**To:** Robot arm design
**Subject:** Kick-off, wrist-raise test robot

Smart watch makers must prove that a display wakes whenever the wearer lifts the wrist. People tire and never repeat a movement exactly. We will offer a six-axis robot arm on a torso stand with a mannequin head. It moves like a left arm and carries a dummy wrist and a camera. The arm will also be sold alone.

**Volume:** 1,500 arms a year; up to ten complete rigs a year.

**Arm**
- Reach 504 mm to the wrist centre; payload 2 kg in any attitude.
- Ranges, axes 1 to 6: ±240, ±120, 0 to 160, ±200, ±120, ±360°.
- Speeds: 300, 150, 300, 450, 450, 720°/s.
- Repeatability ±0.05 mm.
- Holds any pose, loaded, when power fails.
- Axes 1 to 3 need mechanical stops that survive a full-speed overrun.
- Mass at most 21 kg.
- Its own wiring must not hang outside.

**Rig**
- Shoulder axis 820 mm above the cabinet floor; fixed parts at most 600 mm wide; at most 80 kg in all.
- Carries two 46 mm watches and films both faces at 240 frames a second.
- One raise every ten seconds, day and night, in a dry laboratory.

**Interfaces**
- Cabinet floor: four M12 bolts on 360 × 280 mm.
- Tool face: ISO 9409-1-31.5-4-M5.
- Existing controller: 200 V servo stages, 500 W, and a switched 24 V supply; one power and one signal cable, 37 pins each, to M30 panel sockets.
- Bought mannequin head with an M10 stud, 60 mm long.

**Cost:** factory cost of the arm €7,000. Stand, torso and tool together €3,500 a rig, including their share of any tooling.

Processes and suppliers are open.

# The design

**What the lifted wrist asks of each axis**

The worst case is the arm stretched out level with 2 kg at the tool face. That face lies 70 mm past the wrist centre, so the payload alone gives 2 × 9.81 × 0.574 = 11.3 N m at the shoulder. The links and motors bring this to about 40 N m, an estimate still to be tested. At the elbow the payload gives 2 × 9.81 × 0.345 = 6.8 N m, and the links add roughly as much again.

**The shoulder axis lies level**

A person's arm swings about a level line through the shoulders. I lay J1 along that line, with the base inside the torso, so that one axis makes the swing. The alternative is an upright arm beside the torso, whose J1 would carry no weight. But its 160 mm foot would leave only 440 of the 600 mm allowed for the torso, and the swing would have to be mixed from several axes. The price of the level axis is that J1 works against gravity.

The links are 230 mm for the upper arm, a 50 mm elbow offset and 270 mm for the forearm. The reach is 230 + √(50² + 270²) = 504.6 mm.

**Drives without backlash, beside their axes**

One arc minute of play in a planetary gearbox moves the tool face by 574 × tan(1/60°) = 0.17 mm, more than three times the repeatability. All six axes therefore get strain wave reducers with crossed roller bearings at the output.

A motor in line with J1 or J4 would block the way for wires. In line with J2 it would end 70 + 94 = 164 mm from the arm's mid-plane. With the motor beside the reducer and a toothed belt between them, the cover ends at 82 mm. J1 to J4 use hollow reducers, and the wires pass through those of J1 and J4.

At the joint, before losses, the motors' rated torques against the reducers' ratings are:
- J1: 0.64 × 30/25 × 100 = 77 N m against 40
- J2: 0.32 × 30/20 × 160 = 77 against 40
- J3: 0.32 × 30/25 × 100 = 38 against 24
- J4: 0.16 × 36/24 × 50 = 12 against 5.4
- J5: 0.16 × 20/25 × 100 = 13 against 5
- J6: 0.16 × 20/22 × 50 = 7.3 against 3.5

The reducers set the limits. J1 and J2 use all of their rating when stretched out. J1's peak of 82 N m leaves about 42 for acceleration, and by estimate ramps of 0.35 s or more stay within that.

Every motor has a spring-applied brake. J1's holds 0.65 × 1.2 × 100 = 78 N m, twice its load and still under the reducer's peak.

**Two motors in the upper arm, two cheeks round each joint**

The J2 motor could sit in the shoulder, nearer to J1. But it is 94 mm long and the shoulder is only 80 mm wide along J2. It goes into a box in the upper arm beside the J3 motor, and adds only 0.6 × 9.81 × 0.09 = 0.5 N m.

The upper arm holds the J2 and J3 reducers on one side. A removable side plate sits in a second bearing at each joint on the other, so the crossed rollers do not take the tilting load alone. The forearm ends in a fork 57 mm wide round a 55 mm wrist. The J5 reducer locates the wrist. The bearing opposite slides against a wave washer, so the two do not fight. J6 is driven through the J5 axis by a belt and two mitre gears, which keeps its motor in the forearm.

**Stopping an axis that turns more than once**

J1 covers 480°, so a fixed peg would stop it too soon. Its stop slides, half in a groove of the base and half in one of the turntable. Each groove gives 121.5° each way, 243° together. The stop is a urethane buffer between two steel blocks, and a full-speed overrun puts an estimated 25 J into it. J2 and J3 meet urethane buffers, Ø25 × 6 and Ø28 × 8 mm. A Ø5 pin in a groove stops J5. J4 and J6 rely on software.

**Wires that twist**

The harness goes through acetal tubes of 17 mm bore at J1 and 10.5 mm at J4, which keep it off the fast shafts. It crosses J2 and J3 on their axes. At the range ends it twists by 240°/0.254 m = 945°/m at J1 and 200°/0.184 m = 1,087°/m at J4. I use torsion-grade wires loose in braids, tied on both sides of each joint that they cross. Base and arm harnesses part at six plug pairs under the upper arm's cover. The camera's cable belongs to the tool and runs outside, in one loop for J5 and one for J6.

**Castings for 1,500, sheet for ten**

The bought motors and reducers weigh 8.4 kg of the 21 allowed. Turning only 3 kg of the aluminium into iron would add about 5 kg and break the limit, so the base, the links and the side plate, seven pieces, are aluminium A356.

Milled from solid, the elbow alone starts as a 142 × 147 × 90 mm block of 5.1 kg, most of which becomes chips. The cost aim rules that out at 1,500 a year. Pressure die casting would wash out the sand cores that the hollow links need. Gravity die casting accepts them. It asks for 1.5° of draft and 1.5 mm of stock on machined faces.

The five plastic covers are moulded in PC-ABS with 2.2 mm walls. One forearm cover serves both sides. Shafts and the tool flange are turned from C45, and pulleys and the turntable from 6061. Motor plates are laser-cut steel with slots that tension the belts.

Ten rigs a year cannot pay for large tools. The stand is welded from tube and plate, and the torso is folded from 1.5 mm sheet. Only the shoulder cap needs a form, a simple one for vacuum forming.

The post is a 200 × 200 × 4 mm tube. J1's peak torque moves its axis by 82,000 × 808² / (2 × 210,000 × 20.1 × 10⁶) = 0.006 mm. A 100 mm tube of the same wall would give 0.054 mm, all of the repeatability. An 8 mm wall on the 200 mm tube would add 22 kg and take the rig past 80 kg.

**Both watches in one picture**

The acetal dummy wrist is Ø50 mm and stands on a bar that is bolted to the tool face. The watches sit 54 mm apart, so 46 mm cases clear each other by 8 mm. The bar also carries the camera, raised on a block to 78 mm above the tool face, near the watches' middle at 85. The lens sees 75° along the wrist.

**Order of building, and getting back in**

Base, turntable, shoulder and upper arm go together first, then the base harnesses. Elbow, J4 reducer and forearm follow. The arm harnesses are tied while the elbow's window is free, and then the J4 motor is raised into its belt. The side plate closes the upper arm over the free plugs. Wrist, covers, stand and tool follow.

For a J2 or J3 motor, the side plate comes off by two jacking threads. Each motor takes its joint's brake along, so a prop carries the arm first, under the elbow for J2 and under the forearm for J3. It is a bought telescopic one that comes with every arm, and at the elbow it bears about 40/0.23 = 174 N. The wrist motors come out sideways with their belts.

**Check against the brief**

- Reach: met, 504.6 mm.
- Payload: to be tested; J1 and J2 have no reserve in rated torque. Their load has to be worked out from weighed pieces, and above 40 N m they need larger reducers.
- Ranges: met on the bare arm for each axis by itself; poses that fold the arm onto its base are barred, such as J2 under −110° together with J3 under 50°, where the elbow could reach it. Missed on the rig, where in the working pose the torso limits J2 to −90 to 105° and J3 to 115°, and the camera bar limits J5 to 90° while it points back. Question to the buyer: do all raises fit within these limits?
- Speeds: met at up to 6,000 rpm for J4 to J6. J3 needs about 2 × 6.8 × 5.24 = 71 W of its 100 before losses, which its reducer's efficiency at 5,000 rpm has to confirm. J1 and J2 reach theirs too, but stretched out with 2 kg they then need 40 × 5.24 = 209 W and 40 × 2.62 = 105 W from motors rated at 200 and 100 W: to be tested under load. Both are over even before losses, though only while the arm passes level, so the maker's short-time ratings at 6,000 rpm must cover this. If they don't, J1 and J2 need stronger motors, at a cost in mass, and with them a deeper base and a wider upper arm. J6 loses 450/50 = 9°/s when J5 turns against it at full speed, and with equal pulleys it would reach only 711°/s there. Its motor pulley therefore has 22 teeth against 20: 720 × 22/20 − 9 = 783°/s.
- Repeatability: to be tested.
- Holding without power: met; the closest are J1 and J2, 77 N m or more against 40.
- Stops: missed at J3's full fold, and otherwise to be tested, above all the J1 buffer's stiffness. At full fold the forearm covers clear the upper arm by only about 1.3 mm, so a full-speed J3 overrun may cost a cover. The covers' rear corners must be set back by twice what the buffer gives, since they swing on about 80 mm of lever and it acts on 40. That has to be worked out, and may crowd the cover screws.
- Mass: met, arm 19 of 21 kg, rig 19 + 53 = 72 of 80 kg with the stand estimated.
- Arm wiring inside: met.
- Shoulder height and width: met, 820 mm and 544 of 600 mm. As a left arm should, it leaves the torso at the head's left.
- Watches: both fit. Filming both faces is to be tested, since the far glass lies close to the edge of view; if it is cut off, the camera block must grow by 7 mm. The chosen camera is specified for 240 frames a second.
- Duty: to be tested; harness twist life is the main doubt, at 3.15 million raises a year. If the harness fails, its ties at J1 and J4 must move further apart. The camera cable bends to about 20 mm radius at the bare arm's range ends, where 45 is usual. This stays open: its loops must be made longer, and until then it is a wear part there.
- Dry laboratory: met with unsealed covers.
- Cabinet bolts, tool face, sockets and head stud: met, with Ø14 holes on 360 × 280 mm, four M5 on a 31.5 mm circle, 37 pins in each M30 socket, and 16 mm of stud below the top plate for 13.4 mm of washer and nut.
- 500 W: to be tested; the motors' ratings add up to 550 W. The controller is set to cap their total at 500 W, which may slow moves of several axes at once; the power over a raise has to be worked out.
- Cost: not costed; quotes have to be set against the €7,000 and €3,500. Castings, the shared cover and the folded torso serve it.

**Next steps**

The set-back corners of the forearm covers, the longer loops of the camera's cable, stronger motors and larger reducers for J1 and J2, and the prop are not in the model that follows. The release waits for the corners and the loops, for the maker's short-time ratings of the J1 and J2 motors, for the open sums, quotes and tests, and for the buyer's answer.

design.py (build123d, millimetres) builds the pieces and their assembly, and ends with product, the parts list, where each made piece names the folder of its shop programs. Its other words: bodies: what moves as one, the first standing still; joins: how the copies of a body hold; joints: a tree, each at 0 in the pose drawn; holds_by: the pair that keeps a setting, or hand, or load; couples: gears, screws, belts and cables; followers: pushed along until they touch; order: each copy with the way it comes from, and how far; show: about six seconds of the product at work; stands: false if it is held, hung or bolted down; mounted: what a wall, door or bench holds; pushed: stays until it is moved on; yearly: how many are made in a year; spec: the ratings, loads, sizes and flows of such a product; drives: what moves each axis; tools: tool points with their payload; harnesses: wires and cables with their ends, holds and runs, cut to length. Part 1 of 4:

FILE: design.py
"""Wrist-raise test robot: a six-axis arm of 504 mm reach, bolted sideways into a torso, with a dummy wrist and a camera."""
import math
from types import SimpleNamespace as Sizes

from build123d import *


# Axes. Each link has its own frame: z along the link, y along J2, J3 and J5, x to the side that the arm folds to.
AXIS_HEIGHT = 820  # J1 above the cabinet's floor
SHOULDER_HEIGHT, UPPER_ARM, ELBOW_OFFSET, FOREARM, HAND = 295, 230, 50, 270, 70
POSE = (62, 52, 58, -59, 39, 24)
RANGES = ((-240, 240), (-120, 120), (0, 160), (-200, 200), (-120, 120), (-360, 360))
SPEEDS = (300, 150, 300, 450, 450, 720)

DRAFT, STOCK, LEAD = 1.5, 1.5, 0.5  # draft in degrees, machining stock on castings, lead-in chamfer
PILOT_PLAY, SEAT_PRESS = 0.04, 0.02  # these come off a spigot, and off a bearing's seat
CLEAR = {2.5: 2.9, 3: 3.4, 4: 4.5, 5: 5.5, 6: 6.6, 8: 9}
PITCH = {2.5: 0.45, 3: 0.5, 4: 0.7, 5: 0.8, 6: 1, 8: 1.25, 10: 1.5}
CAP_HEAD = {2.5: (4.5, 2), 3: (5.5, 2.5), 4: (7, 3), 5: (8.5, 4), 6: (10, 5), 8: (13, 6)}  # ISO 4762: head, key
BUTTON_HEAD = {3: (5.7, 1.65, 2), 4: (7.6, 2.2, 2.5)}  # ISO 7380: head, height, key
WASHER = {8: (8.4, 16, 1.6), 10: (10.5, 20, 2)}  # ISO 7089: bore, outside, thickness
SHIM = (6, 12, 0.5)  # DIN 988, chosen for the mitre gears' backlash
DISC_SPRING = Sizes(bore=8.2, outside=16, thick=0.6, free=1.05, fitted=0.75)  # DIN 2093 B 16
WAVE_WASHER = Sizes(bore=26.4, outside=31.6, thick=0.5, fitted=1.6, squeeze=0.5, waves=3)
DOWEL = Sizes(d=4, deep=4, play=0.04)  # clocks each link on its reducer's output; the play comes off its head

# Outlines are lists of corners (u, v, radius), anticlockwise, joined by tangents; a negative radius is a hollow corner.
# Turned pieces are lists of steps (diameter, where it ends), outside and inside, from z = start.

# Hollow strain wave units with crossed roller output bearings, ordered with 3 of the output's rim free as a pilot
UNIT_20 = Sizes(size=20, flange=95, thick=8, circle=84, count=12, body=74, depth=25.5, face=19, end=31.5, bore=21, shaft=26,
                output=62, out_circle=46, out_count=8, out_screw=4, out_deep=6, hub=34, hub_circle=27.5, grams=(938, 276, 120))
UNIT_17 = Sizes(size=17, flange=84, thick=7, circle=74, count=12, body=64, depth=28.5, face=20, end=35.5, bore=19, shaft=24,
                output=54, out_circle=40, out_count=12, out_screw=3, out_deep=4.5, hub=32, hub_circle=25.5, grams=(680, 200, 105))
UNIT_14 = Sizes(size=14, flange=74, thick=7, circle=64, count=8, body=54, depth=26, face=19, end=32.5, bore=14, shaft=18,
                output=45, out_circle=34, out_count=8, out_screw=3, out_deep=4.5, hub=27, hub_circle=20.5, grams=(483, 142, 74))
OUTPUT_PROUD, OUTPUT_PILOT = 3, 2  # the output stands out of its housing, and into the link that it drives
# Size 11 cup sets, which their maker houses for this wrist with a flange at the input end
UNIT_11 = Sizes(size=11, flange=54, thick=4, circle=48.5, body=42, face=22, shaft=6, shoulder=8, spigot=22,
                output=34, out_circles={5: 19, 6: 14}, dowels={5: (0, -9.5), 6: (-13, 0)}, out_screw=3, out_deep=6, centre=8, grams=(150, 70, 20))

# AC servo motors, built for the robot with tapped flanges and short shafts: flange square, lengths of stator, brake and encoder,
# rated and brake torque. J1's brake gives 78 N m at the joint: twice its load, and less than its reducer's peak
MOTOR_200 = Sizes(watts=200, square=60, corner=80, circle=70, screw=5, pilot=50, lengths=(50, 24, 16), rotor=30, shaft=11, reach=24, terminal=8, torque=0.64, hold=0.65, grams=(560, 190, 330, 60))
MOTOR_100 = Sizes(watts=100, square=40, corner=52, circle=46, screw=4, pilot=30, lengths=(54, 24, 16), rotor=20, shaft=8, reach=23, terminal=7, torque=0.32, hold=0.32, grams=(300, 100, 170, 35))
MOTOR_50 = Sizes(watts=50, square=40, corner=52, circle=46, screw=3, pilot=30, lengths=(36, 18, 16), rotor=20, shaft=6, reach=13.5, terminal=7, torque=0.16, hold=0.16, grams=(190, 55, 110, 35))
TERMINAL = Sizes(sides=(-13.5, 8.5), long=14)  # socket block on the stator
# Its three latched sockets: place across it, size (thick, wide, deep), way of the pins. A wall and 4 mm part the 200 V contacts from the brake's 24 V
MOTOR_SOCKETS = {"motor": Sizes(plug="Nano-Fit 2x2", at=-9.7, size=(6.2, 6.7, 6.2), row=(1, 0, 0)),
                 "brake": Sizes(plug="JST GH 2", at=-3.4, size=(4.4, 4, 3.2), row=(0, 1, 0)),
                 "encoder": Sizes(plug="JST GH 6", at=3.6, size=(4.4, 9, 3.2), row=(0, 1, 0))}
SHAFT_FLAT = 0.5

# Round-tooth belts and their pulleys, which are bored and tapped to order
BELT_5M = Sizes(name="5M", pitch=5, width=9, land=0.57, back=1.1, root=1.6, deep=2.16, mouth=0.48, face=10, rim=1, hub=7, screw=4)
BELT_3M = Sizes(name="3M", pitch=3, width=6, land=0.38, back=0.8, root=0.91, deep=1.28, mouth=0.3, face=6.6, rim=0.7, hub=0, screw=3)
FLANK = 7  # HTD grooves to ISO 13050: a round root, flanks that open by this angle, and a rounded mouth
PULLEY_WEB = 3
J4_COLLAR = (37, 1.5)  # the J4 pulleys have one flange each, on opposite sides, so that the motor's can be raised into the belt
DRIVES = {  # teeth: motor pulley, driven pulley; torques at the joint in N m
    1: Sizes(motor=MOTOR_200, unit=UNIT_20, ratio=100, belt=BELT_5M, teeth=(25, 30), rated=40, peak=82),
    2: Sizes(motor=MOTOR_100, unit=UNIT_20, ratio=160, belt=BELT_5M, teeth=(20, 30), rated=40, peak=92),
    3: Sizes(motor=MOTOR_100, unit=UNIT_17, ratio=100, belt=BELT_5M, teeth=(25, 30), rated=24, peak=54),
    4: Sizes(motor=MOTOR_50, unit=UNIT_14, ratio=50, belt=BELT_3M, teeth=(24, 36), rated=5.4, peak=18),
    5: Sizes(motor=MOTOR_50, unit=UNIT_11, ratio=100, belt=BELT_3M, teeth=(25, 20), rated=5, peak=11),
    6: Sizes(motor=MOTOR_50, unit=UNIT_11, ratio=50, belt=BELT_3M, teeth=(22, 20), rated=3.5, peak=8.3)}
MITRE = Sizes(module=1, teeth=16, face=3.5, hub=13, back=16.5, screw_at=13)  # J6 bevel pair

# Base
BASE = Sizes(foot=160, foot_high=16, bolts=135, bolt_seat=15, bolt_face=17, dowels=[(49, -72), (49, 72)], high=140, roof=134, bead=(100, 131), seat=150, boss=112, rear=-138,
             outline=[(22, -22, 40), (22, 22, 40), (-131, 42, 12), (-131, -42, 12)],
             room=[(22, -22, 35), (22, 22, 35), (-122, 39, 10), (-122, -39, 10)],
             slope=(-82, 15),  # where the roof starts to fall to the rear, and its angle: room for the upper arm while a J2 buffer gives
             recess=4.5, plate=1.5, plate_screws=[(43, -43), (43, 43), (-125, 42), (-125, -42)],
             motor=(-61, 0), motor_face=100, motor_plate=4, motor_ears=36, post=(-13, 0), earth=(8, -44), earth_face=24)
PANEL = Sizes(high=56, thick=2, screws=(76, 47), sockets=25, earth=(0, -11))
WINDOWS = (Sizes(z=40, size=(88, 38), deep=22, panel=98), Sizes(z=97, size=(64, 44), deep=16, panel=88))  # of the sockets and of the battery
LOCK_WASHER, RING_TERMINAL = 0.5, 0.8  # under each earth screw
TIE_POST = Sizes(start=0, outside=[(10, 19)], inside=[], waist=7, cove=4, coves=(5.5, 13.5))  # bundles and ties lie in its coves
SADDLE = Sizes(long=11, wide=16, high=7.5, floor=4, cradle=10, seat=1.6, slot=(5, 1.8))  # holds the bundles where they run along a wall
SPACER = Sizes(across=7, long=40, stud=6, tapped=10)  # under the base's tie post
BUFFER_STUD, BUFFER_HOLE = 4.5, 9
SOCKET = Sizes(thread=30, flange=35, barrel=31, bore=27, nut=34, back=12, flat=14.2, pitch=3.3, rings=3)  # 37 pins
BOARD = Sizes(long=60, wide=40, thick=1.6, holes=(52, 32), lift=6, cell=8.5, pegs=17, peg=3.2)  # battery board
TURNTABLE = Sizes(start=-27.5, under=-18, top=10, web=7, spigot=60, tapped=10.5, screws=[(x, y) for x in (-17, 17) for y in (-47, 47)], dowel=(0, 48),
                  skirt=(126, 0), skirt_bore=116,  # it reaches down round the base's boss, and shuts the J1 stop in
                  relief=(46, 7))  # where it starts, and its depth: room for the upper arm while a J2 buffer gives
# J1 turns more than once round, so its stop slides, greased, half in a groove of the base and half in one of the turntable: a urethane buffer
# bonded between two steel blocks. It goes 121.5 degrees each way in each groove, and is squeezed between their ends from 3.7 degrees past the range.
# Half angles: pad to the buffer's ends, half to the middle of the blocks' round noses
J1_STOP = Sizes(radius=52.5, groove=10, deep=(9, 12), wide=9.4, high=21.5, pad=33, half=45, travel=121.5, drawn=120.2)
# 95 Shore A; it fills 62% of the grooves. A full-speed overrun with 2 kg, 25 J, shortens it by 36% at 2.8 kN, which is 40 MPa on the grooves' ends
J1_BUFFER = Sizes(wide=8, high=17)
# A pin through a pair of reamed holes sets each encoder's zero: J3 at 150 degrees, the others at 0; J6 has the flange's pin hole.
# Each place is given in the outer link, and J3's in the elbow
ORIGIN = Sizes(d=3, deep=5, in_wall=3.5, j3=150, at={1: (52, 0), 2: (0, -45), 3: (14, 40), 4: (-28, -32), 5: (25, 19.5)})
# The cable tubes keep the wires off the fast hollow shafts; their collars lie between the reducer's output and the link
J1_TUBE = Sizes(start=-60, outside=[(19, 0), (36, 2), (18.9, 8)], inside=[(17, 8)])
J4_TUBE = Sizes(start=-58, outside=[(12.5, 0), (27, 1.5), (12.4, 6.5)], inside=[(10.5, 6.5)])

# Shoulder, about the crossing of J1 and J2
SHOULDER = Sizes(half=40, head=40, neck=36, foot=-116, foot_top=-108, foot_seat=-110, foot_d=110, foot_half=42, recess=118, web=7, cup=58, earth=(-9, 6))
J2_BEARING, J3_BEARING, J5_BEARING, SHAFT_BEARING = (50, 65, 7), (40, 52, 7), (20, 32, 7), (6, 13, 5)  # 6810, 6808, 6804, 686

# Upper arm, about J2: the belts lie on the far side (+y), the harness on the near side
ARM = Sizes(gap=42, floor=47, rim=54, width=82, wall=3.5, belts=71, seats={2: 38.5, 3: 35.5}, shrouds={2: (110, 98, 24), 3: (93, 86, 28)},
            motors={2: (1.5, 89.5), 3: (-40, 121)}, motor_plate=3, motor_ears=31,
            near=[(0, 0, 57), (226, 190, -200), (0, UPPER_ARM, 26), (-44, 168, -18), (-54, 134, 16)],
            far=[(0, 0, 57), (57, 162, -35), (0, UPPER_ARM, 48), (-50, 186, 20), (-54.5, 134, 16)],
            box=[(1, 63, 10), (27, 78.5, 10), (7, 140, 10), (-54, 134, 16), (-56, 95, 10)], box_wall=5.5,
            motor_window=[(18, 72, 5), (18, 107, 5), (-10, 120, -8), (-23, 138, 5), (-56, 138, 5), (-56, 104, 5), (-28, 91, -8), (-15, 72, 5)],
            wire_window=[(15, 102, 6), (15, 115, 6), (8, 128, -7), (-6, 129, 6), (-10, 142, -7), (-24, 137, 6), (-34, 137, 6), (-34, 102, 6)],
            screws=[(6, 140), (-10, 142), (-50, 91), (28.5, 80)], jacks=[(-2, 142), (-28, 78)],
            near_screws=[(-50, 80), (30, 66), (9, 127), (-15, 181)], far_screws=[(-47, 48), (32, 44), (8, 146), (-54, 186), (0, -48)],
            posts=[(-10, 62), (2, 158)], earth=(-32, 60), j2_stops=(18, -12), stop=(-50, 22), fold_stop=(12, 20),
            stop_pad=[(-58, 91, 4), (-27, 74, 4)], stop_pad_end=20, box_floor=66.5,  # pad and floor back the box's walls behind the J2 buffers
            fold_rib=[(19.5, 159.5, 2), (-3.5, 173, 2), (-12, 147.5, 2), (9, 147.5, 2), (11, 152, -2.5)], fold_rib_end=5)  # carries the buffer of J3's fold
BUFFERS = {2: (25, 6), 3: (28, 8)}  # they meet the next link just beyond the range, before anything else does
COVER = Sizes(wall=2.2, edge=7, well=7, floor=2)

# Elbow, about J3
ELBOW = Sizes(half=40, front=75, seat=63, web=6, cup=47, wall=5, cover_top=58, cover_hole=4, earth=(4, 5), taps=[(-12, -47), (-12, 68)], post=(-57, -46), post_face=14,
              post_seat=20, front_tap=(30, 14), outline=[(0, 0, 42), (-14, 70, 8), (-92, 70, 8), (-88, -60, 12), (-38, -60, 12)],
              cover=(-98, -30, -70, 60), window=(-94, -38, -58, 37), recesses=[(68, 17.5), (98, 24.5)],
              motor=(-72, -26), motor_face=22, bracket=2, bosses=[(-78, 46), (-60, 46)], boss_top=48, lugs=(-82, -46), top_lug=45, lug_screw=45.5)

# Forearm, about the wrist centre
# The fork's gap starts as a throat, and widens at the step. Round the nose the rim is set back, so that each cheek stands free as a ring beside its cover
FORE = Sizes(half=42, width=50, root=-193, nose=45, web=4, notch=-63, throat=24, step=-46, fork=28.5, seat=33, wall=5, access=41,
             rim=39, rim_from=-4, motors={5: -146, 6: -102}, motor_plate=2, motor_ears=32, belts=42.5, slot=(-172, 48, 14), cover_from=-190, cover_edge=6, lip=1.4,
             screws=[(38 * side, z) for z in (-184, -27) for side in (-1, 1)], taps=(-175, 14), post=(25, -21), post_screw=-188, earth=(32, -124))
HAND_SOCKET_DEEP = 9
# The socket and its blank snap in by a latch at each end, which rises from the back and leans out to catch behind the cover; it spans arc degrees
SLOT_LATCH = Sizes(thick=1, arc=30, catch=0.5, root=1, room=2.2)
BLANK_HOLLOW = (40, 11, 8.5)

# Wrist, about the wrist centre
# It steps down from a ring at each cheek over a hub (radius, inner face) to a bellied waist (radius at its ends and in its middle);
# neck and collar (diameter, where each starts) carry the J6 reducer, and a pad the two grease plugs (thread, length, place)
WRIST = Sizes(half=27.5, ring=(39, 24), hub=(34.5, 20.5), waist=(25, 29), neck=(46, 8), collar=(56, 26), face=36,
              pad=[(10, 15, 6), (-3, 24, 6), (-3, 16, 8)], pad_top=31, plugs=[(8, 8, (-3, 17)), (5, 6, (9, 15))],
              bore=26, web=3, recess=21.5, trunnion_circle=34, stop_radius=26.5, stop_angle=123, stop_pin=5, groove=(6, 5))
TRUNNION = Sizes(start=MITRE.back, outside=[(WRIST.bore - PILOT_PLAY, WRIST.recess), (41, 24.5), (23, 28), (20.01, 36)], inside=[(12.99, 21.5), (11.5, 31), (12.99, 36)])
# The reducer locates the wrist along J5; the bearing's outer ring slides in the fork cap, against a wave washer
J5_BEARING_END = TRUNNION.outside[2][1] + J5_BEARING[2]
FORK_CAP = Sizes(start=FORE.fork, outside=[(UNIT_11.body - PILOT_PLAY, FORE.seat), (UNIT_11.flange, 36.5), (38, 38)],
                 inside=[(J5_BEARING[1] + 0.02, J5_BEARING_END + WAVE_WASHER.fitted), (26, 38)])
CROSS_SHAFT = Sizes(start=7, outside=[(5.99, 36), (8, 38.5), (5.99, 46.5)], inside=[])
NOSE_CAP = Sizes(start=40, outside=[(56, 57.5)], inside=[(53.5, 43), (UNIT_11.body + 0.1, 55), (36, 57.5)], screw_at=49, sink=7)
# The camera's cable is tied between J5 and J6, to a strip on the nose cap's end that reaches out past the far cheek
CABLE_BRACKET = Sizes(level=NOSE_CAP.outside[0][1], thick=1.5, half=4.5, paddle=6.5, screw=2.5, screws=[(-8, 24), (8, 24)], tapped=8, cable=54, turn=45, slots=(4, 2), bridge=4)
# ISO 9409-1-31.5-4-M5
FLANGE = Sizes(start=56, outside=[(UNIT_11.centre - PILOT_PLAY, 58), (44, 65), (40, HAND)], inside=[], circle=31.5, recess=20, recess_deep=9, pin=5)

# Tool, on the flange's face
BAR = Sizes(start=-22, end=185, half=19, thick=10, spigot=3, recess=(18, 3.5), side_holes=(-17, -2))
# A spigot centres the dummy wrist and the flange's pin clocks it; disc springs under the knob follow the acetal as it shrinks and creeps
SPRING_STACK = 2 * (WASHER[8][2] + DISC_SPRING.fitted)
DUMMY = Sizes(d=50, top=140, start=BAR.thick - 3, pin=9)
DUMMY.outside = [(BAR.recess[0] - 2 * PILOT_PLAY, BAR.thick), (DUMMY.d, DUMMY.top)]
DUMMY.inside = [(10, DUMMY.top - SPRING_STACK), (17, DUMMY.top)]
KNOB = Sizes(d=28, high=13, tapped=11, rod=150)
BLOCK = Sizes(at=167, long=32, half=17, high=50, screws=[(159, 0), (175, 0)])
CAMERA = Sizes(side=36, front=146, lens=38, lens_front=100, tie_at=109, tie_wide=7.6, cable=4.5)
WATCH = Sizes(at=(58, 112), d=46, high=11, strap=22, strap_thick=2.5, stretch=0.6)

# Stand and torso, in the product's frame; the arm's foot lies on x = 0
TORSO = Sizes(left=-272, right=212, top=939, bottom=646, column=-66, seam=592, sheet=1.5, hole=170,
              screws=(837, 627), column_screws=(559, 315, 71), screw_inset=22, window=(-6, 148, 65))
POST = Sizes(x=(TORSO.left + TORSO.column) / 2, side=200, wall=4, radius=8, top=930)
FLOOR_PLATE = Sizes(x=-130, long=400, wide=320, thick=12, holes=(360, 280))
STUB = Sizes(side=120, wall=5, radius=10)
MOUNT = Sizes(side=180, thick=17.6, plate=18)
# Top plate and joining strip reach from the post to the torso's end wall, where a bent tongue takes a screw of each half
TONGUE = Sizes(thick=4, long=15, screws=14)
TOP_PLATE = Sizes(half=66, way=-1, level=POST.top)
STRIP = Sizes(half=25, way=1, level=TORSO.bottom + TORSO.sheet, screws=(-35, 70, 175))
NECK_STUD = 60
CABLE_DROP = Sizes(x=-120, top=810, pitch=145, count=6)  # the camera's cable runs down the back
CAP = Sizes(edge=12, high=35, flat=74, wall=2.5, draft=4, gap=1)
HEAD_X = (TORSO.left + TORSO.right) / 2
# Head and neck, as rows: height, half width, front, back, where it is widest, how full its front is (2: an ellipse), and the degrees by which the row
# rises from the chin toward the nape, which gives the jaw its line
CHIN = -90
SKULL = [(49, 30, -72, 20, -24, 1.9, 17), (51, 49, -85, 38, -22, 1.8, 17), (56, 58, -93, 48, -20, 1.8, 17), (64, 63, -97, 55, -20, 1.8, 17),
         (76, 66, -97, 62, -20, 1.8, 15), (88, 68, -94, 68, -20, 1.8, 13), (103, 70, -96, 76, -20, 1.8, 11), (120, 73, -95, 84, -18, 2, 8),
         (138, 76, -91, 91, -14, 2.2, 5), (154, 77, -89, 96, -6, 2.4, 3), (170, 77, -89, 99, 6, 2.5, 1), (186, 79, -92, 100, 10, 2.5, 0),
         (205, 80, -92, 99, 10, 2.4, 0), (226, 79, -87, 94, 10, 2.3, 0), (246, 72, -75, 83, 8, 2.2, 0), (261, 58, -58, 67, 6, 2.1, 0),
         (271, 40, -38, 47, 5, 2, 0), (276, 23, -20, 29, 5, 2, 0), (278, 6, -2, 12, 5, 2, 0)]
NECK = [(0, 69, -52, 72, 14, 1.8, 0), (15, 65, -50, 66, 12, 1.8, 0), (35, 61, -51, 62, 10, 1.8, 0), (60, 57, -52, 60, 10, 1.9, 0),
        (90, 56, -50, 62, 12, 2, 0), (120, 56, -46, 68, 14, 2, 0), (160, 54, -40, 80, 16, 2, 0)]
# Their swellings and hollows, alike on both sides: across, height, half width, half height, slant, how far each stands out
FACE = [(0, 129, 9, 8, 0, 14), (0, 142, 10, 14, 0, 15), (0, 162, 7, 16, 0, 7), (13, 127, 5, 6, 0, 8), (8, 121, 4, 2.5, 0, -4),  # nose
        (29, 169, 19, 11, 0, -10), (15, 169, 6, 9, 0, -4), (31, 169, 13, 7, 0, 5), (20, 182, 14, 5, 12, 3), (42, 182, 15, 5, -18, 3),  # eye sockets, lids, brows
        (51, 148, 17, 11, 20, 7), (48, 116, 22, 11, 55, -4), (30, 130, 16, 8, -55, 3), (50, 84, 20, 8, 30, 4),  # cheekbones, hollows, cheeks, jaw
        (7, 107, 13, 4, -8, 4.5), (0, 102.5, 16, 2, 0, -4), (19, 102, 8, 2, 0, -2.5), (0, 97, 18, 4, 0, 5), (27, 102, 5, 5, 0, -2), (0, 113, 3, 5, 0, -1.5),  # lips
        (0, 88, 18, 4, 0, -2), (13, 71, 16, 11, 0, 5)]  # chin
EYE = Sizes(at=(28, -74, 169), half=(15, 9.5, 7), turn=14)
THROAT = [(0, 34, 9, 10, 0, 4), (30, 25, 45, 10, 62, 5), (0, 2, 11, 12, 0, -4)]
# The ear's outline about its hollow (rearward, up); its shell and the dish inside its rim, as layers (outward, share of that outline)
EAR = Sizes(at=(73, 8, 140), flare=22, lean=9, outline=[(-9, 0), (-8, 18), (2, 30), (15, 26), (20, 10), (15, -9), (6, -21), (-2, -29), (-9, -22)],
            shell=[(-16, 0.6), (-6, 0.68), (1, 0.88), (5, 1), (8, 0.99), (9.5, 0.9)], dish=[(6, 0.45), (7, 0.64), (10.5, 0.72)], dish_at=(2, 5),
            bowl=[(1, 0.15), (3, 0.33), (11, 0.45)], bowl_at=(0, -2))


# ---------------------------------------------------------------- features

CENTRE = [(0, 0)]
UP, DOWN = (Align.CENTER, Align.CENTER, Align.MIN), (Align.CENTER, Align.CENTER, Align.MAX)


def bolt_circle(d, count, start=None, centre=(0, 0)):
    """Points on a circle; the first lies half a step off the u axis unless start is given."""
    turns = [math.radians((180 / count if start is None else start) + 360 * k / count) for k in range(count)]
    return [(centre[0] + d / 2 * math.cos(t), centre[1] + d / 2 * math.sin(t)) for t in turns]


def grid(across, along, centre=(0, 0)):
    return [(centre[0] + i * across / 2, centre[1] + k * along / 2) for i, k in ((1, -1), (1, 1), (-1, 1), (-1, -1))]


def rounded(u0, u1, v0, v1, r):
    return [(u1 - r, v0 + r, r), (u1 - r, v1 - r, r), (u0 + r, v1 - r, r), (u0 + r, v0 + r, r)]


def spots(way, level, points=CENTRE):
    """Places on the face that looks toward way ("+y") at that level; points are given on the other two axes."""
    k = "xyz".index(way[1])
    normal = [float(way[0] + "1") * (i == k) for i in range(3)]
    return [Location(Plane((*p[:k], level, *p[k:]), (0, 1, 0) if k == 0 else (1, 0, 0), normal)) for p in points]


def spot(way, level, point=(0, 0)):
    return spots(way, level, [point])[0]


def outline(corners, inset=0.0):
    """The sketch of an outline, set in by inset."""
    corners = [(Vector(u, v), r - inset) for u, v, r in corners]
    with BuildSketch() as sketch:
        if len(corners) == 1:
            with Locations(corners[0][0]):
                Circle(corners[0][1])
        else:
            pairs = list(zip(corners, corners[1:] + corners[:1]))
            normals = [math.atan2((b - a).Y, (b - a).X) - math.acos((ra - rb) / (b - a).length) for (a, ra), (b, rb) in pairs]
            with BuildLine():
                for k, ((a, ra), (b, rb)) in enumerate(pairs):
                    first, last = normals[k - 1], normals[k]
                    sweep = (last - first) % math.tau if ra > 0 else -((first - last) % math.tau)
                    ways = [Vector(math.cos(t), math.sin(t)) for t in (first, first + sweep / 2, last)]
                    ThreePointArc(*[a + way * ra for way in ways])
                    Line(a + ways[2] * ra, b + ways[2] * rb)
            make_face()
    return sketch.sketch


def slab(corners, axis, start, end, inset=0.0, taper=DRAFT, edge=0.0):
    """An outline extruded along "y" or "z", narrowing by taper toward its end, where the edge is rounded."""
    plane = Plane.XZ.offset(-start) if axis == "y" else Plane.XY.offset(start)
    way = Vector(0, axis == "y", axis == "z") * math.copysign(1, end - start)
    section = plane * outline(corners, inset)
    with BuildPart() as part:
        extrude(section, amount=abs(end - start), dir=way)
        if taper:
            draft([f for f in part.faces() if abs(f.normal_at().dot(way)) < 0.5], Plane(plane.origin, z_dir=way), taper)
        if edge:
            fillet(part.faces().sort_by(Axis((0, 0, 0), way))[-1].edges(), edge)
    return part.part


def flank(first, second, start, along, level):
    """A place on the side of a slab that narrows from y = start toward -y, that far along from its first corner to its second."""
    (x, z, r), (u, v, _) = first, second
    return Pos(x, start, z) * Rot(0, -math.degrees(math.atan2(v - z, u - x)), 0) * Pos(along, 0, -r) * Rot(-DRAFT, 0, 0) * spot("-z", 0, (0, level - start))


def bosses(points, d, axis, start, end, taper=DRAFT):
    return [slab([(*p, d / 2)], axis, start, end, taper=taper) for p in points]


def block(x0, x1, y0, y1, z0, z1, edge=0.0):
    with BuildPart() as part:
        with Locations(((x0 + x1) / 2, (y0 + y1) / 2, (z0 + z1) / 2)):
            Box(abs(x1 - x0), abs(y1 - y0), abs(z1 - z0))
        if edge:
            fillet(part.edges(), edge)
    return part.part


def disc(d, start, end, mode=Mode.ADD):
    with Locations((0, 0, min(start, end))):
        Cylinder(d / 2, abs(end - start), align=UP, mode=mode)


def holes(places, d, depth):
    with Locations(*places):
        Cylinder(d / 2, depth, align=DOWN, mode=Mode.SUBTRACT)


def spot_faces(places, d, height):
    with Locations(*places):
        Cylinder(d / 2, height, align=UP, mode=Mode.SUBTRACT)


def seat(place, d, depth):
    """A bore with a lead-in."""
    holes([place], d, depth)
    with Locations(place):
        Cone(d / 2, d / 2 + LEAD, LEAD, align=DOWN, mode=Mode.SUBTRACT)


def arc_slot(radius, middle, half, wide):
    """The sketch of a slot round the origin, which reaches half degrees to each side of its middle."""
    with BuildSketch() as sketch:
        with BuildLine(mode=Mode.PRIVATE) as arc:
            CenterArc((0, 0), radius, middle - half, 2 * half)
        SlotArc(arc.wire(), wide)
    return sketch.sketch


def origin_hole(way, level, point, depth=ORIGIN.deep):
    holes([spot(way, level, point)], ORIGIN.d, depth)


def dowel_point(unit):
    """On a hollow unit's output, between two screws."""
    return -unit.out_circle / 2, 0


def blend(builder, level, way, radius):
    """Rounds the hollow edges from which walls rise along way."""
    way = Vector(way)
    flat = [e for e in builder.edges() if all(abs((e @ t).dot(way) - level) < 0.1 for t in (0, 0.5, 1))]
    fillet([e for e in flat if builder.part.solid().is_inside(e @ 0.5 + way * 0.3, 0.05)], radius)


def face_off(way, level):
    split(bisect_by=Plane(spot(way, level)), keep=Keep.BOTTOM)


def contour(start, steps, side):
    """Points (radius, z) along turned steps, outside (side 1) or inside (-1), with each free edge chamfered."""
    points, radii = [], [d / 2 for d, _ in steps]
    for k, (r, (_, end)) in enumerate(zip(radii, steps)):
        edge = LEAD if r > 14 else 0.3
        before, after = (not 0 <= i < len(steps) or side * (r - radii[i]) > 0 for i in (k - 1, k + 1))
        points += [(r - side * edge, start), (r, start + edge)] if before else [(r, start)]
        points += [(r, end - edge), (r - side * edge, end)] if after else [(r, end)]
        start = end
    return points


def turned(sizes):
    inside = contour(sizes.start, sizes.inside, -1) or [(0, sizes.start), (0, sizes.outside[-1][1])]
    with BuildPart() as part:
        with BuildSketch(Plane.XZ):
            Polygon(*contour(sizes.start, sizes.outside, 1), *inside[::-1], align=None)
        revolve(axis=Axis.Z)
    return part.part


def pierce(points, d, travel=0.0, angle=0.0):
    """Holes, or slots with that much travel, in the open sketch."""
    with Locations(*points):
        if travel:
            SlotOverall(d + travel, d, rotation=angle, mode=Mode.SUBTRACT)
        else:
            Circle(d / 2, mode=Mode.SUBTRACT)


def folded(blank):
    """Sheet with square bends of one thickness' radius. A flange (a, b, sketch) starts on the edge a to b, to its right."""
    t, way = blank.thick, blank.way
    middle = t / 2 + way * 1.5 * t
    with BuildPart() as sheet:
        extrude(blank.base, amount=t, dir=(0, 0, 1))
        for a, b, flange in blank.flanges:
            along = (Vector(b) - Vector(a)).normalized()
            out = along.cross(Vector(0, 0, 1))
            with BuildSketch(Plane((*a, middle), out, -along)):
                Circle(2 * t)
                Circle(t, mode=Mode.SUBTRACT)
                Rectangle(2 * t, 2 * t, align=(Align.MIN, Align.MAX if way > 0 else Align.MIN), mode=Mode.INTERSECT)
            extrude(amount=math.dist(a, b), dir=along)
            extrude(Plane(Vector(*a, middle) + out * t, along, out * way) * flange, amount=t, dir=out)
    return sheet.part


# ---------------------------------------------------------------- base and J1

J1_EARS = [(BASE.motor[0], side * BASE.motor_ears) for side in (-1, 1)]
J1_PAD = BASE.motor_face + BASE.motor_plate
POST_HIGH = TIE_POST.outside[0][1]
EARTH = spot("-z", BASE.earth_face, BASE.earth)
PANEL_SCREWS = [grid(*PANEL.screws, (0, window.z)) for window in WINDOWS]


def base_body(corners, top, edge):
    """The base's outside or its room."""
    start, angle = BASE.slope
    with BuildPart() as body:
        add(slab(corners, "z", -STOCK, top))
        split(bisect_by=Plane(Pos(start, 0, top) * Rot(0, -angle, 0)), keep=Keep.BOTTOM)
        fillet([e for e in body.edges() if e.bounding_box().min.Z > 0], edge)
    return body.part


def base_casting():
    half = BASE.foot / 2
    with BuildPart() as room:
        add(base_body(BASE.room, BASE.roof, edge=4))
        add(bosses(CENTRE, BASE.bead[0], "z", BASE.roof + 1, BASE.bead[1]), mode=Mode.SUBTRACT)  # feeds the reducer's seat from the corner posts
        add(bosses(CENTRE, UNIT_20.body - 5, "z", BASE.bead[1] - 1, BASE.seat - 3))
        for x, y in BASE.plate_screws:  # a post in each corner
            corner = (x + math.copysign(13, x), y + math.copysign(13, y), 20)
            add(slab([(x, y, 9), corner], "z", BASE.roof + 1, -STOCK - 1), mode=Mode.SUBTRACT)
        add(slab([(*BASE.earth, 7.5), (BASE.earth[0], -half, 6)], "z", BASE.roof + 1, BASE.earth_face - STOCK), mode=Mode.SUBTRACT)  # the earth screw's rib
        for x, y in J1_EARS:  # ribs that carry the motor plate
            add(slab([(x, y, 8), (x, 1.6 * y, 8)], "z", BASE.roof + 1, J1_PAD - STOCK), mode=Mode.SUBTRACT)
    with BuildPart() as casting:
        add(slab(rounded(-half, half, -half, half, 10), "z", -STOCK, BASE.foot_high, edge=2))
        add(base_body(BASE.outline, BASE.high, edge=5))
        add(bosses(CENTRE, BASE.boss, "z", BASE.roof - 2, BASE.seat + STOCK))
        for level in (BASE.foot_high, BASE.high):
            blend(casting, level, (0, 0, 1), 2)
        add(room.part, mode=Mode.SUBTRACT)
    return casting.part


def j1_plate_seat():
    x = BASE.motor[0]
    return rounded(x - 24, x + 24, -BASE.motor_ears - 9, BASE.motor_ears + 9, 11)


def j1_stop_groove():
    return arc_slot(J1_STOP.radius, 180, J1_STOP.travel + J1_STOP.half, J1_STOP.groove)


def j1_stop_block_outline():
    """Its flat end, which bears on the buffer, lies on y = 0."""
    s = J1_STOP
    with BuildSketch() as sketch:
        add(arc_slot(s.radius, 0, s.half - s.pad, s.wide))
        Rectangle(2 * s.radius, s.radius, align=Align.MIN, mode=Mode.INTERSECT)
    return sketch.sketch


def make_j1_stop_block():
    with BuildPart() as stop:
        extrude(j1_stop_block_outline(), amount=J1_STOP.high / 2, both=True)
    return stop.part


def make_j1_buffer():
    with BuildPart() as buffer:
        with BuildSketch(Plane.XZ):
            with Locations((J1_STOP.radius, 0)):
                Rectangle(J1_BUFFER.wide, J1_BUFFER.high)
        revolve(axis=Axis.Z, revolution_arc=2 * J1_STOP.pad)
    return buffer.part


def make_base():
    with BuildPart() as base:
        add(base_casting())
        face_off("-z", 0)
        face_off("+z", BASE.seat)
        face_off("-x", BASE.rear)
        seat(spot("+z", BASE.seat), UNIT_20.body, BASE.seat - BASE.bead[1] + 2)
        holes(spots("+z", BASE.seat, bolt_circle(UNIT_20.circle, UNIT_20.count)), 3, 10)
        bolts = spots("+z", BASE.bolt_seat, grid(BASE.bolts, BASE.bolts))
        spot_faces(bolts, BASE.bolt_face, 3)
        holes(bolts, 10, BASE.bolt_seat)
        holes(spots("-z", 0, BASE.dowels), 6, BASE.foot_high)
        add(slab(BASE.room, "z", 0, BASE.recess, inset=-2.5, taper=0), mode=Mode.SUBTRACT)
        holes(spots("-z", BASE.recess, BASE.plate_screws), 4, 9)
        add(slab(j1_plate_seat(), "z", J1_PAD - 5, J1_PAD, taper=0), mode=Mode.SUBTRACT)
        holes(spots("-z", J1_PAD, J1_EARS), 6, 14)
        spot_faces([EARTH], 13, 3)
        holes([EARTH], 4, 10)
        extrude(Pos(0, 0, BASE.seat) * j1_stop_groove(), amount=J1_STOP.deep[0], dir=(0, 0, -1), mode=Mode.SUBTRACT)
        origin_hole("+z", BASE.seat, ORIGIN.at[1])
        for window in WINDOWS:
            with BuildSketch(spot("-x", BASE.rear, (0, window.z))):
                RectangleRounded(*window.size, 5.5)
            extrude(amount=-window.deep, mode=Mode.SUBTRACT)
        holes(spots("-x", BASE.rear, sum(PANEL_SCREWS, [])), 3, 8)
    return base.part


def make_bottom_plate():
    with BuildPart() as plate:
        with BuildSketch():
            add(outline(BASE.room, -2))
            pierce(BASE.plate_screws, CLEAR[4])
        extrude(amount=BASE.plate)
    return plate.part


def rear_panel(window):
    with BuildSketch() as blank:
        RectangleRounded(window.panel, PANEL.high, 4)
        pierce(grid(*PANEL.screws), CLEAR[3])
    return blank.sketch


def make_connector_panel():
    sockets = [(-PANEL.sockets, 0), (PANEL.sockets, 0)]
    with BuildPart() as panel:
        with BuildSketch():
            add(rear_panel(WINDOWS[0]))
            pierce([PANEL.earth], 4)  # for an M4 self-clinching stud
            pierce(sockets, SOCKET.thread + 0.3)
            with Locations(*[(u, SOCKET.flat + 0.15) for u, _ in sockets]):  # keeps the socket from turning
                Rectangle(SOCKET.thread / 2, 2, align=(Align.CENTER, Align.MIN))
        extrude(amount=PANEL.thick)
    return panel.part


def make_battery_lid():
    with BuildPart() as lid:
        with BuildSketch():
            add(rear_panel(WINDOWS[1]))
            pierce(grid(*BOARD.holes), 4.2)  # for M3 self-clinching standoffs
        extrude(amount=PANEL.thick)
    return lid.part


def make_battery_board():
    with BuildPart() as board:
        with BuildSketch():
            Rectangle(BOARD.long, BOARD.wide)
            pierce(grid(*BOARD.holes), 3.2)
            pierce([(side * BOARD.pegs / 2, BOARD.cell) for side in (-1, 1)], BOARD.peg)  # the cell holder's rivets
        extrude(amount=BOARD.thick)
    return board.part


def motor_screws(motor, start=45, centre=(0, 0)):
    return bolt_circle(motor.circle, 4 if motor is MOTOR_200 else 2, start, centre)


def make_j1_motor_plate():
    ears, post = BASE.motor_ears, BASE.post[0] - BASE.motor[0]
    with BuildPart() as plate:
        with BuildSketch():
            add(outline([(post, 0, 6), (25, 25, 7), (3, ears, 8), (-3, ears, 8), (-25, 25, 7), (-25, -25, 7), (-3, -ears, 8), (3, -ears, 8), (25, -25, 7)]))
            pierce(CENTRE, MOTOR_200.pilot + 0.2)
            pierce(motor_screws(MOTOR_200), CLEAR[5])
            pierce([(0, -ears), (0, ears)], CLEAR[6], 4)
        extrude(amount=BASE.motor_plate)
        holes(spots("-z", 0, [(post, 0)]), 4, BASE.motor_plate)
    return plate.part


def pulley_steps(axis):
    """The blank of the pulley on a hollow unit; z = 0 is the unit's input end, and z points away from the unit."""
    drive = DRIVES[axis]
    unit, start = drive.unit, drive.unit.depth + 1 - drive.unit.end
    end = max(start + drive.belt.face + drive.belt.rim, PULLEY_WEB)
    inside = [(unit.hub + PILOT_PLAY, 0), (unit.bore, PULLEY_WEB)] + [(unit.hub + 1, end)] * (end > PULLEY_WEB)
    collar = [(J4_COLLAR[0], start + J4_COLLAR[1])] * (axis == 4)
    return Sizes(start=start, outside=collar + [(2 * tip_radius(drive.belt, drive.teeth[1]), end)], inside=inside, teeth=(collar[0][1] if collar else start, end))


def tip_radius(belt, teeth):
    return teeth * belt.pitch / math.tau - belt.land


def tooth_section(belt, teeth):
    tip = tip_radius(belt, teeth)
    root = tip - belt.deep + belt.root
    groove = outline([(root, 0, belt.root), (root + 2, 0, belt.root + 2 * math.sin(math.radians(FLANK)))])
    with BuildSketch() as section:
        Circle(tip)
        with PolarLocations(0, teeth):
            add(groove, mode=Mode.SUBTRACT)
        fillet([v for v in section.vertices() if math.hypot(v.X, v.Y) > tip - 0.01], belt.mouth)
    return section.sketch


def grooves(belt, teeth, start, end):
    section = tooth_section(belt, teeth)
    with BuildSketch(Plane.XY.offset(start)) as sketch:
        Circle(tip_radius(belt, teeth) + 1)
        add(section, mode=Mode.SUBTRACT)
    extrude(sketch.sketch, amount=end - start, dir=(0, 0, 1), mode=Mode.SUBTRACT)


def make_reducer_pulley(axis):
    drive, steps = DRIVES[axis], pulley_steps(axis)
    with BuildPart() as pulley:
        add(turned(steps))
        grooves(drive.belt, drive.teeth[1], *steps.teeth)
        holes(spots("+z", PULLEY_WEB, bolt_circle(drive.unit.hub_circle, 6)), CLEAR[3], PULLEY_WEB)
    return pulley.part


def make_tie_post():
    with BuildPart() as post:
        add(turned(TIE_POST))
        with Locations(*[(0, 0, z) for z in TIE_POST.coves]):
            Torus(TIE_POST.waist / 2 + TIE_POST.cove, TIE_POST.cove, mode=Mode.SUBTRACT)
        disc(CLEAR[4], 0, POST_HIGH, Mode.SUBTRACT)
    return post.part


def collar_seat(tube):
    d, deep = tube.outside[1]
    return d + 0.4, deep


def turntable_steps():
    top = TURNTABLE.top + 3
    return Sizes(start=TURNTABLE.start, outside=[TURNTABLE.skirt, (BASE.boss, TURNTABLE.top), (TURNTABLE.spigot - PILOT_PLAY, top)],
                 inside=[(TURNTABLE.skirt_bore, TURNTABLE.under), (UNIT_20.flange + 2, -OUTPUT_PILOT), (UNIT_20.output, 0), collar_seat(J1_TUBE),
                         (19, TURNTABLE.web), (54, top)])


def make_turntable():
    with BuildPart() as table:
        add(turned(turntable_steps()))
        holes(spots("+z", TURNTABLE.web, bolt_circle(UNIT_20.out_circle, UNIT_20.out_count)), CLEAR[4], TURNTABLE.web)
        holes(spots("+z", TURNTABLE.top, TURNTABLE.screws), 5, TURNTABLE.tapped)
        holes([spot("+z", TURNTABLE.web, dowel_point(UNIT_20)), spot("+z", TURNTABLE.top, TURNTABLE.dowel)], DOWEL.d, TURNTABLE.web)
        start, deep = TURNTABLE.relief
        for side in (-1, 1):
            add(block(side * start, side * BASE.boss, -BASE.boss, BASE.boss, TURNTABLE.top - deep, TURNTABLE.top), mode=Mode.SUBTRACT)
        extrude(Pos(0, 0, TURNTABLE.under) * j1_stop_groove(), amount=J1_STOP.deep[1], dir=(0, 0, 1), mode=Mode.SUBTRACT)
        origin_hole("+z", TURNTABLE.top, ORIGIN.at[1], TURNTABLE.top - TURNTABLE.under)
    return table.part


def make_j1_cable_tube():
    return turned(J1_TUBE)


# ---------------------------------------------------------------- shoulder and upper arm

J2_FACE, J3_FACE = ARM.seats[2] - UNIT_20.face, ARM.seats[3] - UNIT_17.face
ARM_AXES = {2: (0, 0), 3: (0, UPPER_ARM)}
ARM_EARS = {n: [(x, z - ARM.motor_ears), (x, z + ARM.motor_ears)] for n, (x, z) in ARM.motors.items()}
NECK_END = SHOULDER.foot - 2 * STOCK + 7
J2_BUFFERS = [flank(*corners, ARM.gap, *ARM.j2_stops) for corners in (ARM.box[:2], (ARM.box[-1], ARM.box[0]))]
SHOULDER_POST = (0, -7)  # the harness is tied to a post here, in the shoulder and in the elbow; its screw ends over the hollow shaft's bore
REGISTER = 4  # a hole on the axis of both webs, reamed with the output's pilot; the bearing seat opposite is bored true to it
J3_ORIGIN = tuple((Pos(0, 0, UPPER_ARM) * Rot(0, ORIGIN.j3, 0) * spot("-y", 0, ORIGIN.at[3])).position)[::2]
J3_BUFFER = Pos(ARM.stop[0], ARM.gap, max(z + r for _, z, r in ARM.box)) * Rot(DRAFT, 0, 0) * Pos(0, ARM.stop[1] - ARM.gap, 0)
FOLD_BUFFER = flank(*ARM.fold_rib[:2], ARM.gap, *ARM.fold_stop)


def shoulder_casting():
    s, low = SHOULDER, SHOULDER.foot - 2 * STOCK
    side = [(0, 0, s.head), (6 - s.neck, NECK_END, 6), (s.neck - 6, NECK_END, 6)]
    with BuildPart() as foot:
        for way in (-1, 1):
            add(slab(rounded(-s.foot_half, s.foot_half, low, s.foot_top, 3), "y", 0, way * (s.foot_d / 2 + 1)))
        disc(s.foot_d, low, 0, Mode.INTERSECT)
    with BuildPart() as casting:
        for way in (-1, 1):
            add(slab(side, "y", 0, way * s.half, edge=4))
        add(foot.part)
        blend(casting, s.foot_top - s.half * math.tan(math.radians(DRAFT)), (0, 0, 1), 2)
        add(bosses(CENTRE, s.recess - 2, "y", s.half + 1, J2_FACE + OUTPUT_PILOT + STOCK), mode=Mode.SUBTRACT)
    return casting.part


def shoulder_core():
    """The cable way from the foot up the neck into the cup round J2."""
    s = SHOULDER
    with BuildPart() as core:
        add(block(-30, 30, -34, 34, s.foot_top + 2, -s.recess / 2 - 5, 6))
        add(block(-29, 29, -29, 11, -80, -12, 6))
        disc(TURNTABLE.spigot - 6, s.foot - 25, s.foot_top + 10)
        add(bosses(CENTRE, s.cup + 2, "y", -s.half - 20, J2_FACE - s.web - STOCK, taper=0))
    return core.part


def make_shoulder():
    s, unit = SHOULDER, UNIT_20
    with BuildPart() as shoulder:
        add(shoulder_casting())
        add(shoulder_core(), mode=Mode.SUBTRACT)
        face_off("-z", s.foot)
        seat(spot("-z", s.foot), TURNTABLE.spigot, 4)
        bolts = spots("+z", s.foot_seat, TURNTABLE.screws)
        spot_faces(bolts, 12, 4)
        holes(bolts, CLEAR[5], s.foot_seat - s.foot)
        holes([spot("-z", s.foot, TURNTABLE.dowel)], DOWEL.d, s.foot_top - s.foot)
        spot_faces(spots("+y", J2_FACE + OUTPUT_PILOT), s.recess, s.half)
        seat(spot("+y", J2_FACE + OUTPUT_PILOT), unit.output, OUTPUT_PILOT)
        spot_faces(spots("-y", J2_FACE - s.web), s.cup - 3, 3)
        holes(spots("+y", J2_FACE, bolt_circle(unit.out_circle, unit.out_count)), CLEAR[4], s.web)
        holes(spots("+y", J2_FACE, [SHOULDER_POST, s.earth]), 4, s.web)
        holes([spot("+y", J2_FACE, dowel_point(unit))], DOWEL.d, s.web)
        holes(spots("+y", J2_FACE), REGISTER, s.web)
        origin_hole("-y", -s.half, ORIGIN.at[2])
        seat(spot("-y", -s.half), J2_BEARING[1] - SEAT_PRESS, J2_BEARING[2])
    return shoulder.part


def upper_arm_casting():
    a, top = ARM, ARM.rim + STOCK
    with BuildPart() as casting:
        add(slab(a.far, "y", a.gap, top))
        add(slab(a.far, "y", top, a.floor, inset=a.wall + 0.5, edge=2), mode=Mode.SUBTRACT)
        add(bosses(ARM_EARS[2] + ARM_EARS[3] + a.far_screws, 13, "y", a.floor - 1, top))
        add(slab(a.box, "y", a.gap, -a.gap - STOCK))
        add(slab(a.fold_rib, "y", a.gap, a.fold_rib_end))
        add(slab(a.motor_window, "y", top, a.gap, inset=-0.5), mode=Mode.SUBTRACT)
        add(slab(rounded(-14, 14, 50, 64, 2), "y", a.gap, a.shrouds[2][2] + 2))  # fills the wedges between box and shroud
        for n, centre in ARM_AXES.items():  # a shroud hides each reducer's flange
            outer, inner, end = a.shrouds[n]
            add(bosses([centre], outer, "y", a.gap, end))
            add(bosses([centre], inner - 2, "y", end - 1, a.seats[n] - STOCK), mode=Mode.SUBTRACT)
            for start in (a.gap - 9, a.gap + 9):
                add(bosses([centre], DRIVES[n].unit.body - 3, "y", start, a.gap), mode=Mode.SUBTRACT)
    return casting.part


def upper_arm_core():
    """The room of the J2 and J3 motors."""
    a = ARM
    with BuildPart() as core:
        add(slab(a.box, "y", -a.gap - 30, a.gap, inset=a.box_wall, taper=0))
        add(bosses(a.screws + a.jacks, 12, "y", -a.gap - 30, -a.gap + 16, taper=0), mode=Mode.SUBTRACT)
        add(slab(a.stop_pad, "y", -a.gap - 30, a.stop_pad_end, taper=0, edge=3), mode=Mode.SUBTRACT)
        face_off("-z", a.box_floor)
    return core.part


def make_upper_arm():
    a = ARM
    with BuildPart() as arm:
        add(upper_arm_casting())
        add(upper_arm_core(), mode=Mode.SUBTRACT)
        face_off("+y", a.rim)
        face_off("-y", -a.gap)
        for n, centre in ARM_AXES.items():
            unit = DRIVES[n].unit
            spot_faces(spots("-y", a.seats[n], [centre]), a.shrouds[n][1], 20)
            seat(spot("-y", a.seats[n], centre), unit.body, a.floor - a.seats[n])
            holes(spots("-y", a.seats[n], bolt_circle(unit.circle, unit.count, centre=centre)), 3, a.floor - a.seats[n])
            holes(spots("+y", a.rim, ARM_EARS[n]), 4, 9)
        holes(spots("+y", a.rim, a.far_screws), 3, 8)
        holes(spots("-y", -a.gap, a.screws), 5, 11)
        holes(J2_BUFFERS + [J3_BUFFER, FOLD_BUFFER], 4, BUFFER_HOLE)
    return arm.part


def side_plate_casting():
    a, top, inner = ARM, -ARM.rim - STOCK, -ARM.gap - 1
    with BuildPart() as casting:
        add(slab(a.near, "y", inner, top))
        add(slab(a.near, "y", top, -a.floor - 1, inset=a.wall + 0.5, edge=2), mode=Mode.SUBTRACT)
        add(bosses(a.screws + a.jacks + a.near_screws + a.posts + [a.earth], 12, "y", -a.floor, top))
        add(slab(a.box, "y", inner, -a.gap + STOCK, inset=2))
        for start in (inner - 14, inner + 14):
            add(slab(a.wire_window, "y", start, inner), mode=Mode.SUBTRACT)
        for centre, (bore, _, wide) in zip(ARM_AXES.values(), (J2_BEARING, J3_BEARING)):  # hollow journals
            add(bosses([centre], bore + 5, "y", inner, wide - SHOULDER.half + STOCK))
            for start in (inner - 14, inner + 14):
                add(bosses([centre], bore - 8, "y", start, inner), mode=Mode.SUBTRACT)
    return casting.part

def make_side_plate():
    a = ARM
    with BuildPart() as plate:
        add(side_plate_casting())
        face_off("-y", -a.rim)
        add(slab(a.box, "y", -a.gap, 0, taper=0), mode=Mode.SUBTRACT)
        for centre, (bore, _, wide) in zip(ARM_AXES.values(), (J2_BEARING, J3_BEARING)):
            r = (bore - PILOT_PLAY) / 2  # the journals slide in their bearings, and they alone locate the plate
            with BuildSketch(Plane(spot("+y", -SHOULDER.half - 0.5, centre) * Rot(90, 0, 0))):
                Polygon((r, 0), (r + 6, 0), (r + 6, 12), (0, 12), (0, wide), (r - LEAD, wide), (r, wide - LEAD), align=None)
            revolve(axis=Axis((0, 0, centre[1]), (0, 1, 0)), mode=Mode.SUBTRACT)
        holes(spots("-y", -a.rim, a.screws), CLEAR[5], a.rim - a.gap)
        holes(spots("-y", -a.rim, a.jacks), 4, a.rim - a.gap)  # jacking threads
        for point in (ORIGIN.at[2], J3_ORIGIN):
            origin_hole("-y", -a.rim, point, a.rim - a.gap)
        holes(spots("-y", -a.rim, a.near_screws), 3, 8)
        holes(spots("-y", -a.rim, a.posts + [a.earth]), 4, 9)
    return plate.part


def screw_wells(body, hollow, rim, top, screws):
    """The outside of a moulded cover with its screw wells, and the room inside it."""
    way = math.copysign(1, top - rim)
    with BuildPart() as outside:
        add(body)
        add(bosses(screws, COVER.well - 0.6, "y", rim + way * COVER.floor, top + way, taper=-1), mode=Mode.SUBTRACT)
        add(bosses(screws, CLEAR[3], "y", rim, top, taper=0), mode=Mode.SUBTRACT)
    with BuildPart() as room:
        add(hollow)
        add(bosses(screws, COVER.well + 2.6, "y", rim, top, taper=-1), mode=Mode.SUBTRACT)
    return outside.part, room.part


def cover_bodies(corners, rim, top, screws, edge):
    body = slab(corners, "y", rim, top, edge=edge)
    hollow = slab(corners, "y", rim, top - math.copysign(COVER.wall, top - rim), COVER.wall, edge=edge - COVER.wall)
    return screw_wells(body, hollow, rim, top, screws) if screws else (body, hollow)


def shell(outside, room):
    with BuildPart() as cover:
        add(outside)
        add(room, mode=Mode.SUBTRACT)
    return cover.part


def harness_cover_bodies():
    return cover_bodies(ARM.near, -ARM.rim, -ARM.width, ARM.near_screws, COVER.edge)


def belt_cover_bodies():
    return cover_bodies(ARM.far, ARM.rim, ARM.width, ARM.far_screws, COVER.edge)


def make_harness_cover():
    return shell(*harness_cover_bodies())


def make_belt_cover():
    return shell(*belt_cover_bodies())


def make_arm_motor_plate():
    ears = ARM.motor_ears
    with BuildPart() as plate:
        with BuildSketch():
            add(outline([(16, 16, 6), (0, ears + 1, 7), (-12, 8, 8), (-16, -16, 6), (0, -ears - 1, 7), (12, -8, 8)]))
            pierce(CENTRE, MOTOR_100.pilot + 0.2)
            pierce(motor_screws(MOTOR_100), CLEAR[4])
            pierce([(0, -ears), (0, ears)], CLEAR[4], 3, 90)
        extrude(amount=ARM.motor_plate)
    return plate.part


# ---------------------------------------------------------------- elbow and J4

J4_AXIS = (-ELBOW_OFFSET, 0)
J4_ORIGIN = (ORIGIN.at[4][0] - ELBOW_OFFSET, ORIGIN.at[4][1])
J4_BELT_ROOM = (40, 47)  # round the pulley, and behind it for slipping the belt on
ELBOW_COVER = rounded(*ELBOW.cover, 10)


def elbow_cover_screws():
    """On the cover's sloping wall: two behind, one on top."""
    slope = (ELBOW.lug_screw - ELBOW.half) * math.tan(math.radians(DRAFT))
    behind = [p * Rot(-DRAFT, 0, 0) for p in spots("-z", ELBOW.cover[2] + slope, [(x, -ELBOW.lug_screw) for x in ELBOW.lugs])]
    return behind + [spot("-x", ELBOW.cover[0] + slope, (-ELBOW.lug_screw, ELBOW.top_lug)) * Rot(0, -DRAFT, 0)]


def elbow_front_tap():
    """On the sloping face between J3 and the forearm."""
    (_, _, r), (x, z, corner) = ELBOW.outline[:2]
    normal = math.atan2(z, x) - math.acos((r - corner) / math.hypot(x, z))
    return Rot(0, -math.degrees(normal), 0) * Pos(r, 0, 0) * Rot(0, 0, DRAFT) * spot("+x", 0, ELBOW.front_tap[::-1])


def elbow_casting():
    e = ELBOW
    with BuildPart() as lugs:
        for x in e.lugs:
            add(slab(rounded(x - 6, x + 6, -72, -60, 2), "y", 1 - e.half, -e.half - 10))
        add(slab(rounded(-100, -88, e.top_lug - 6, e.top_lug + 6, 2), "y", 1 - e.half, -e.half - 10))
        add(slab(ELBOW_COVER, "y", -e.half, -e.half - 10, COVER.wall, edge=1.5), mode=Mode.INTERSECT)
    with BuildPart() as casting:
        add(slab(e.outline, "y", 0, e.half, edge=5))
        add(slab(e.outline, "y", 0, -e.half, edge=1))
        for d, level in e.recesses:  # room for the J3 reducer
            add(bosses(CENTRE, d - 2, "y", e.half + 1, level + STOCK), mode=Mode.SUBTRACT)
        add(bosses(e.bosses, 12, "y", 1 - e.half, -e.boss_top - STOCK))
        add(lugs.part)
    return casting.part


def elbow_core():
    e, inner = ELBOW, ELBOW.half - ELBOW.wall
    with BuildPart() as core:
        add(slab(e.outline, "y", -inner, inner, inset=e.wall + 0.5, taper=0, edge=2))
        face_off("+z", e.seat - 10)
        add(bosses(CENTRE, e.recesses[0][0] + 4, "y", J3_FACE - e.web - STOCK, e.half, taper=0), mode=Mode.SUBTRACT)
        add(bosses(CENTRE, e.recesses[1][0] + 9, "y", e.recesses[1][1] - e.wall - 2.5, e.half, taper=0), mode=Mode.SUBTRACT)
        add(bosses(CENTRE, J3_BEARING[1] + 9, "y", -e.half, 11 - e.half, taper=0), mode=Mode.SUBTRACT)
        add(slab([(*e.post, 6.5), (e.post[0] + 17, e.post[1] + 14, 4)], "y", e.post_face - STOCK, e.half, taper=0), mode=Mode.SUBTRACT)  # the rib of J4's tie saddle
        add(bosses(CENTRE, e.cup + 1, "y", -e.half - 25, 0, taper=0))
        add(slab(rounded(*e.window, 5), "y", -e.half - 25, 0, taper=0))
        add(bosses([J4_AXIS], UNIT_14.body - 4, "z", 34, e.front, taper=0))
        add(bosses([J4_AXIS], UNIT_14.flange - 3, "z", e.seat + STOCK, e.front + 25, taper=0))
    return core.part
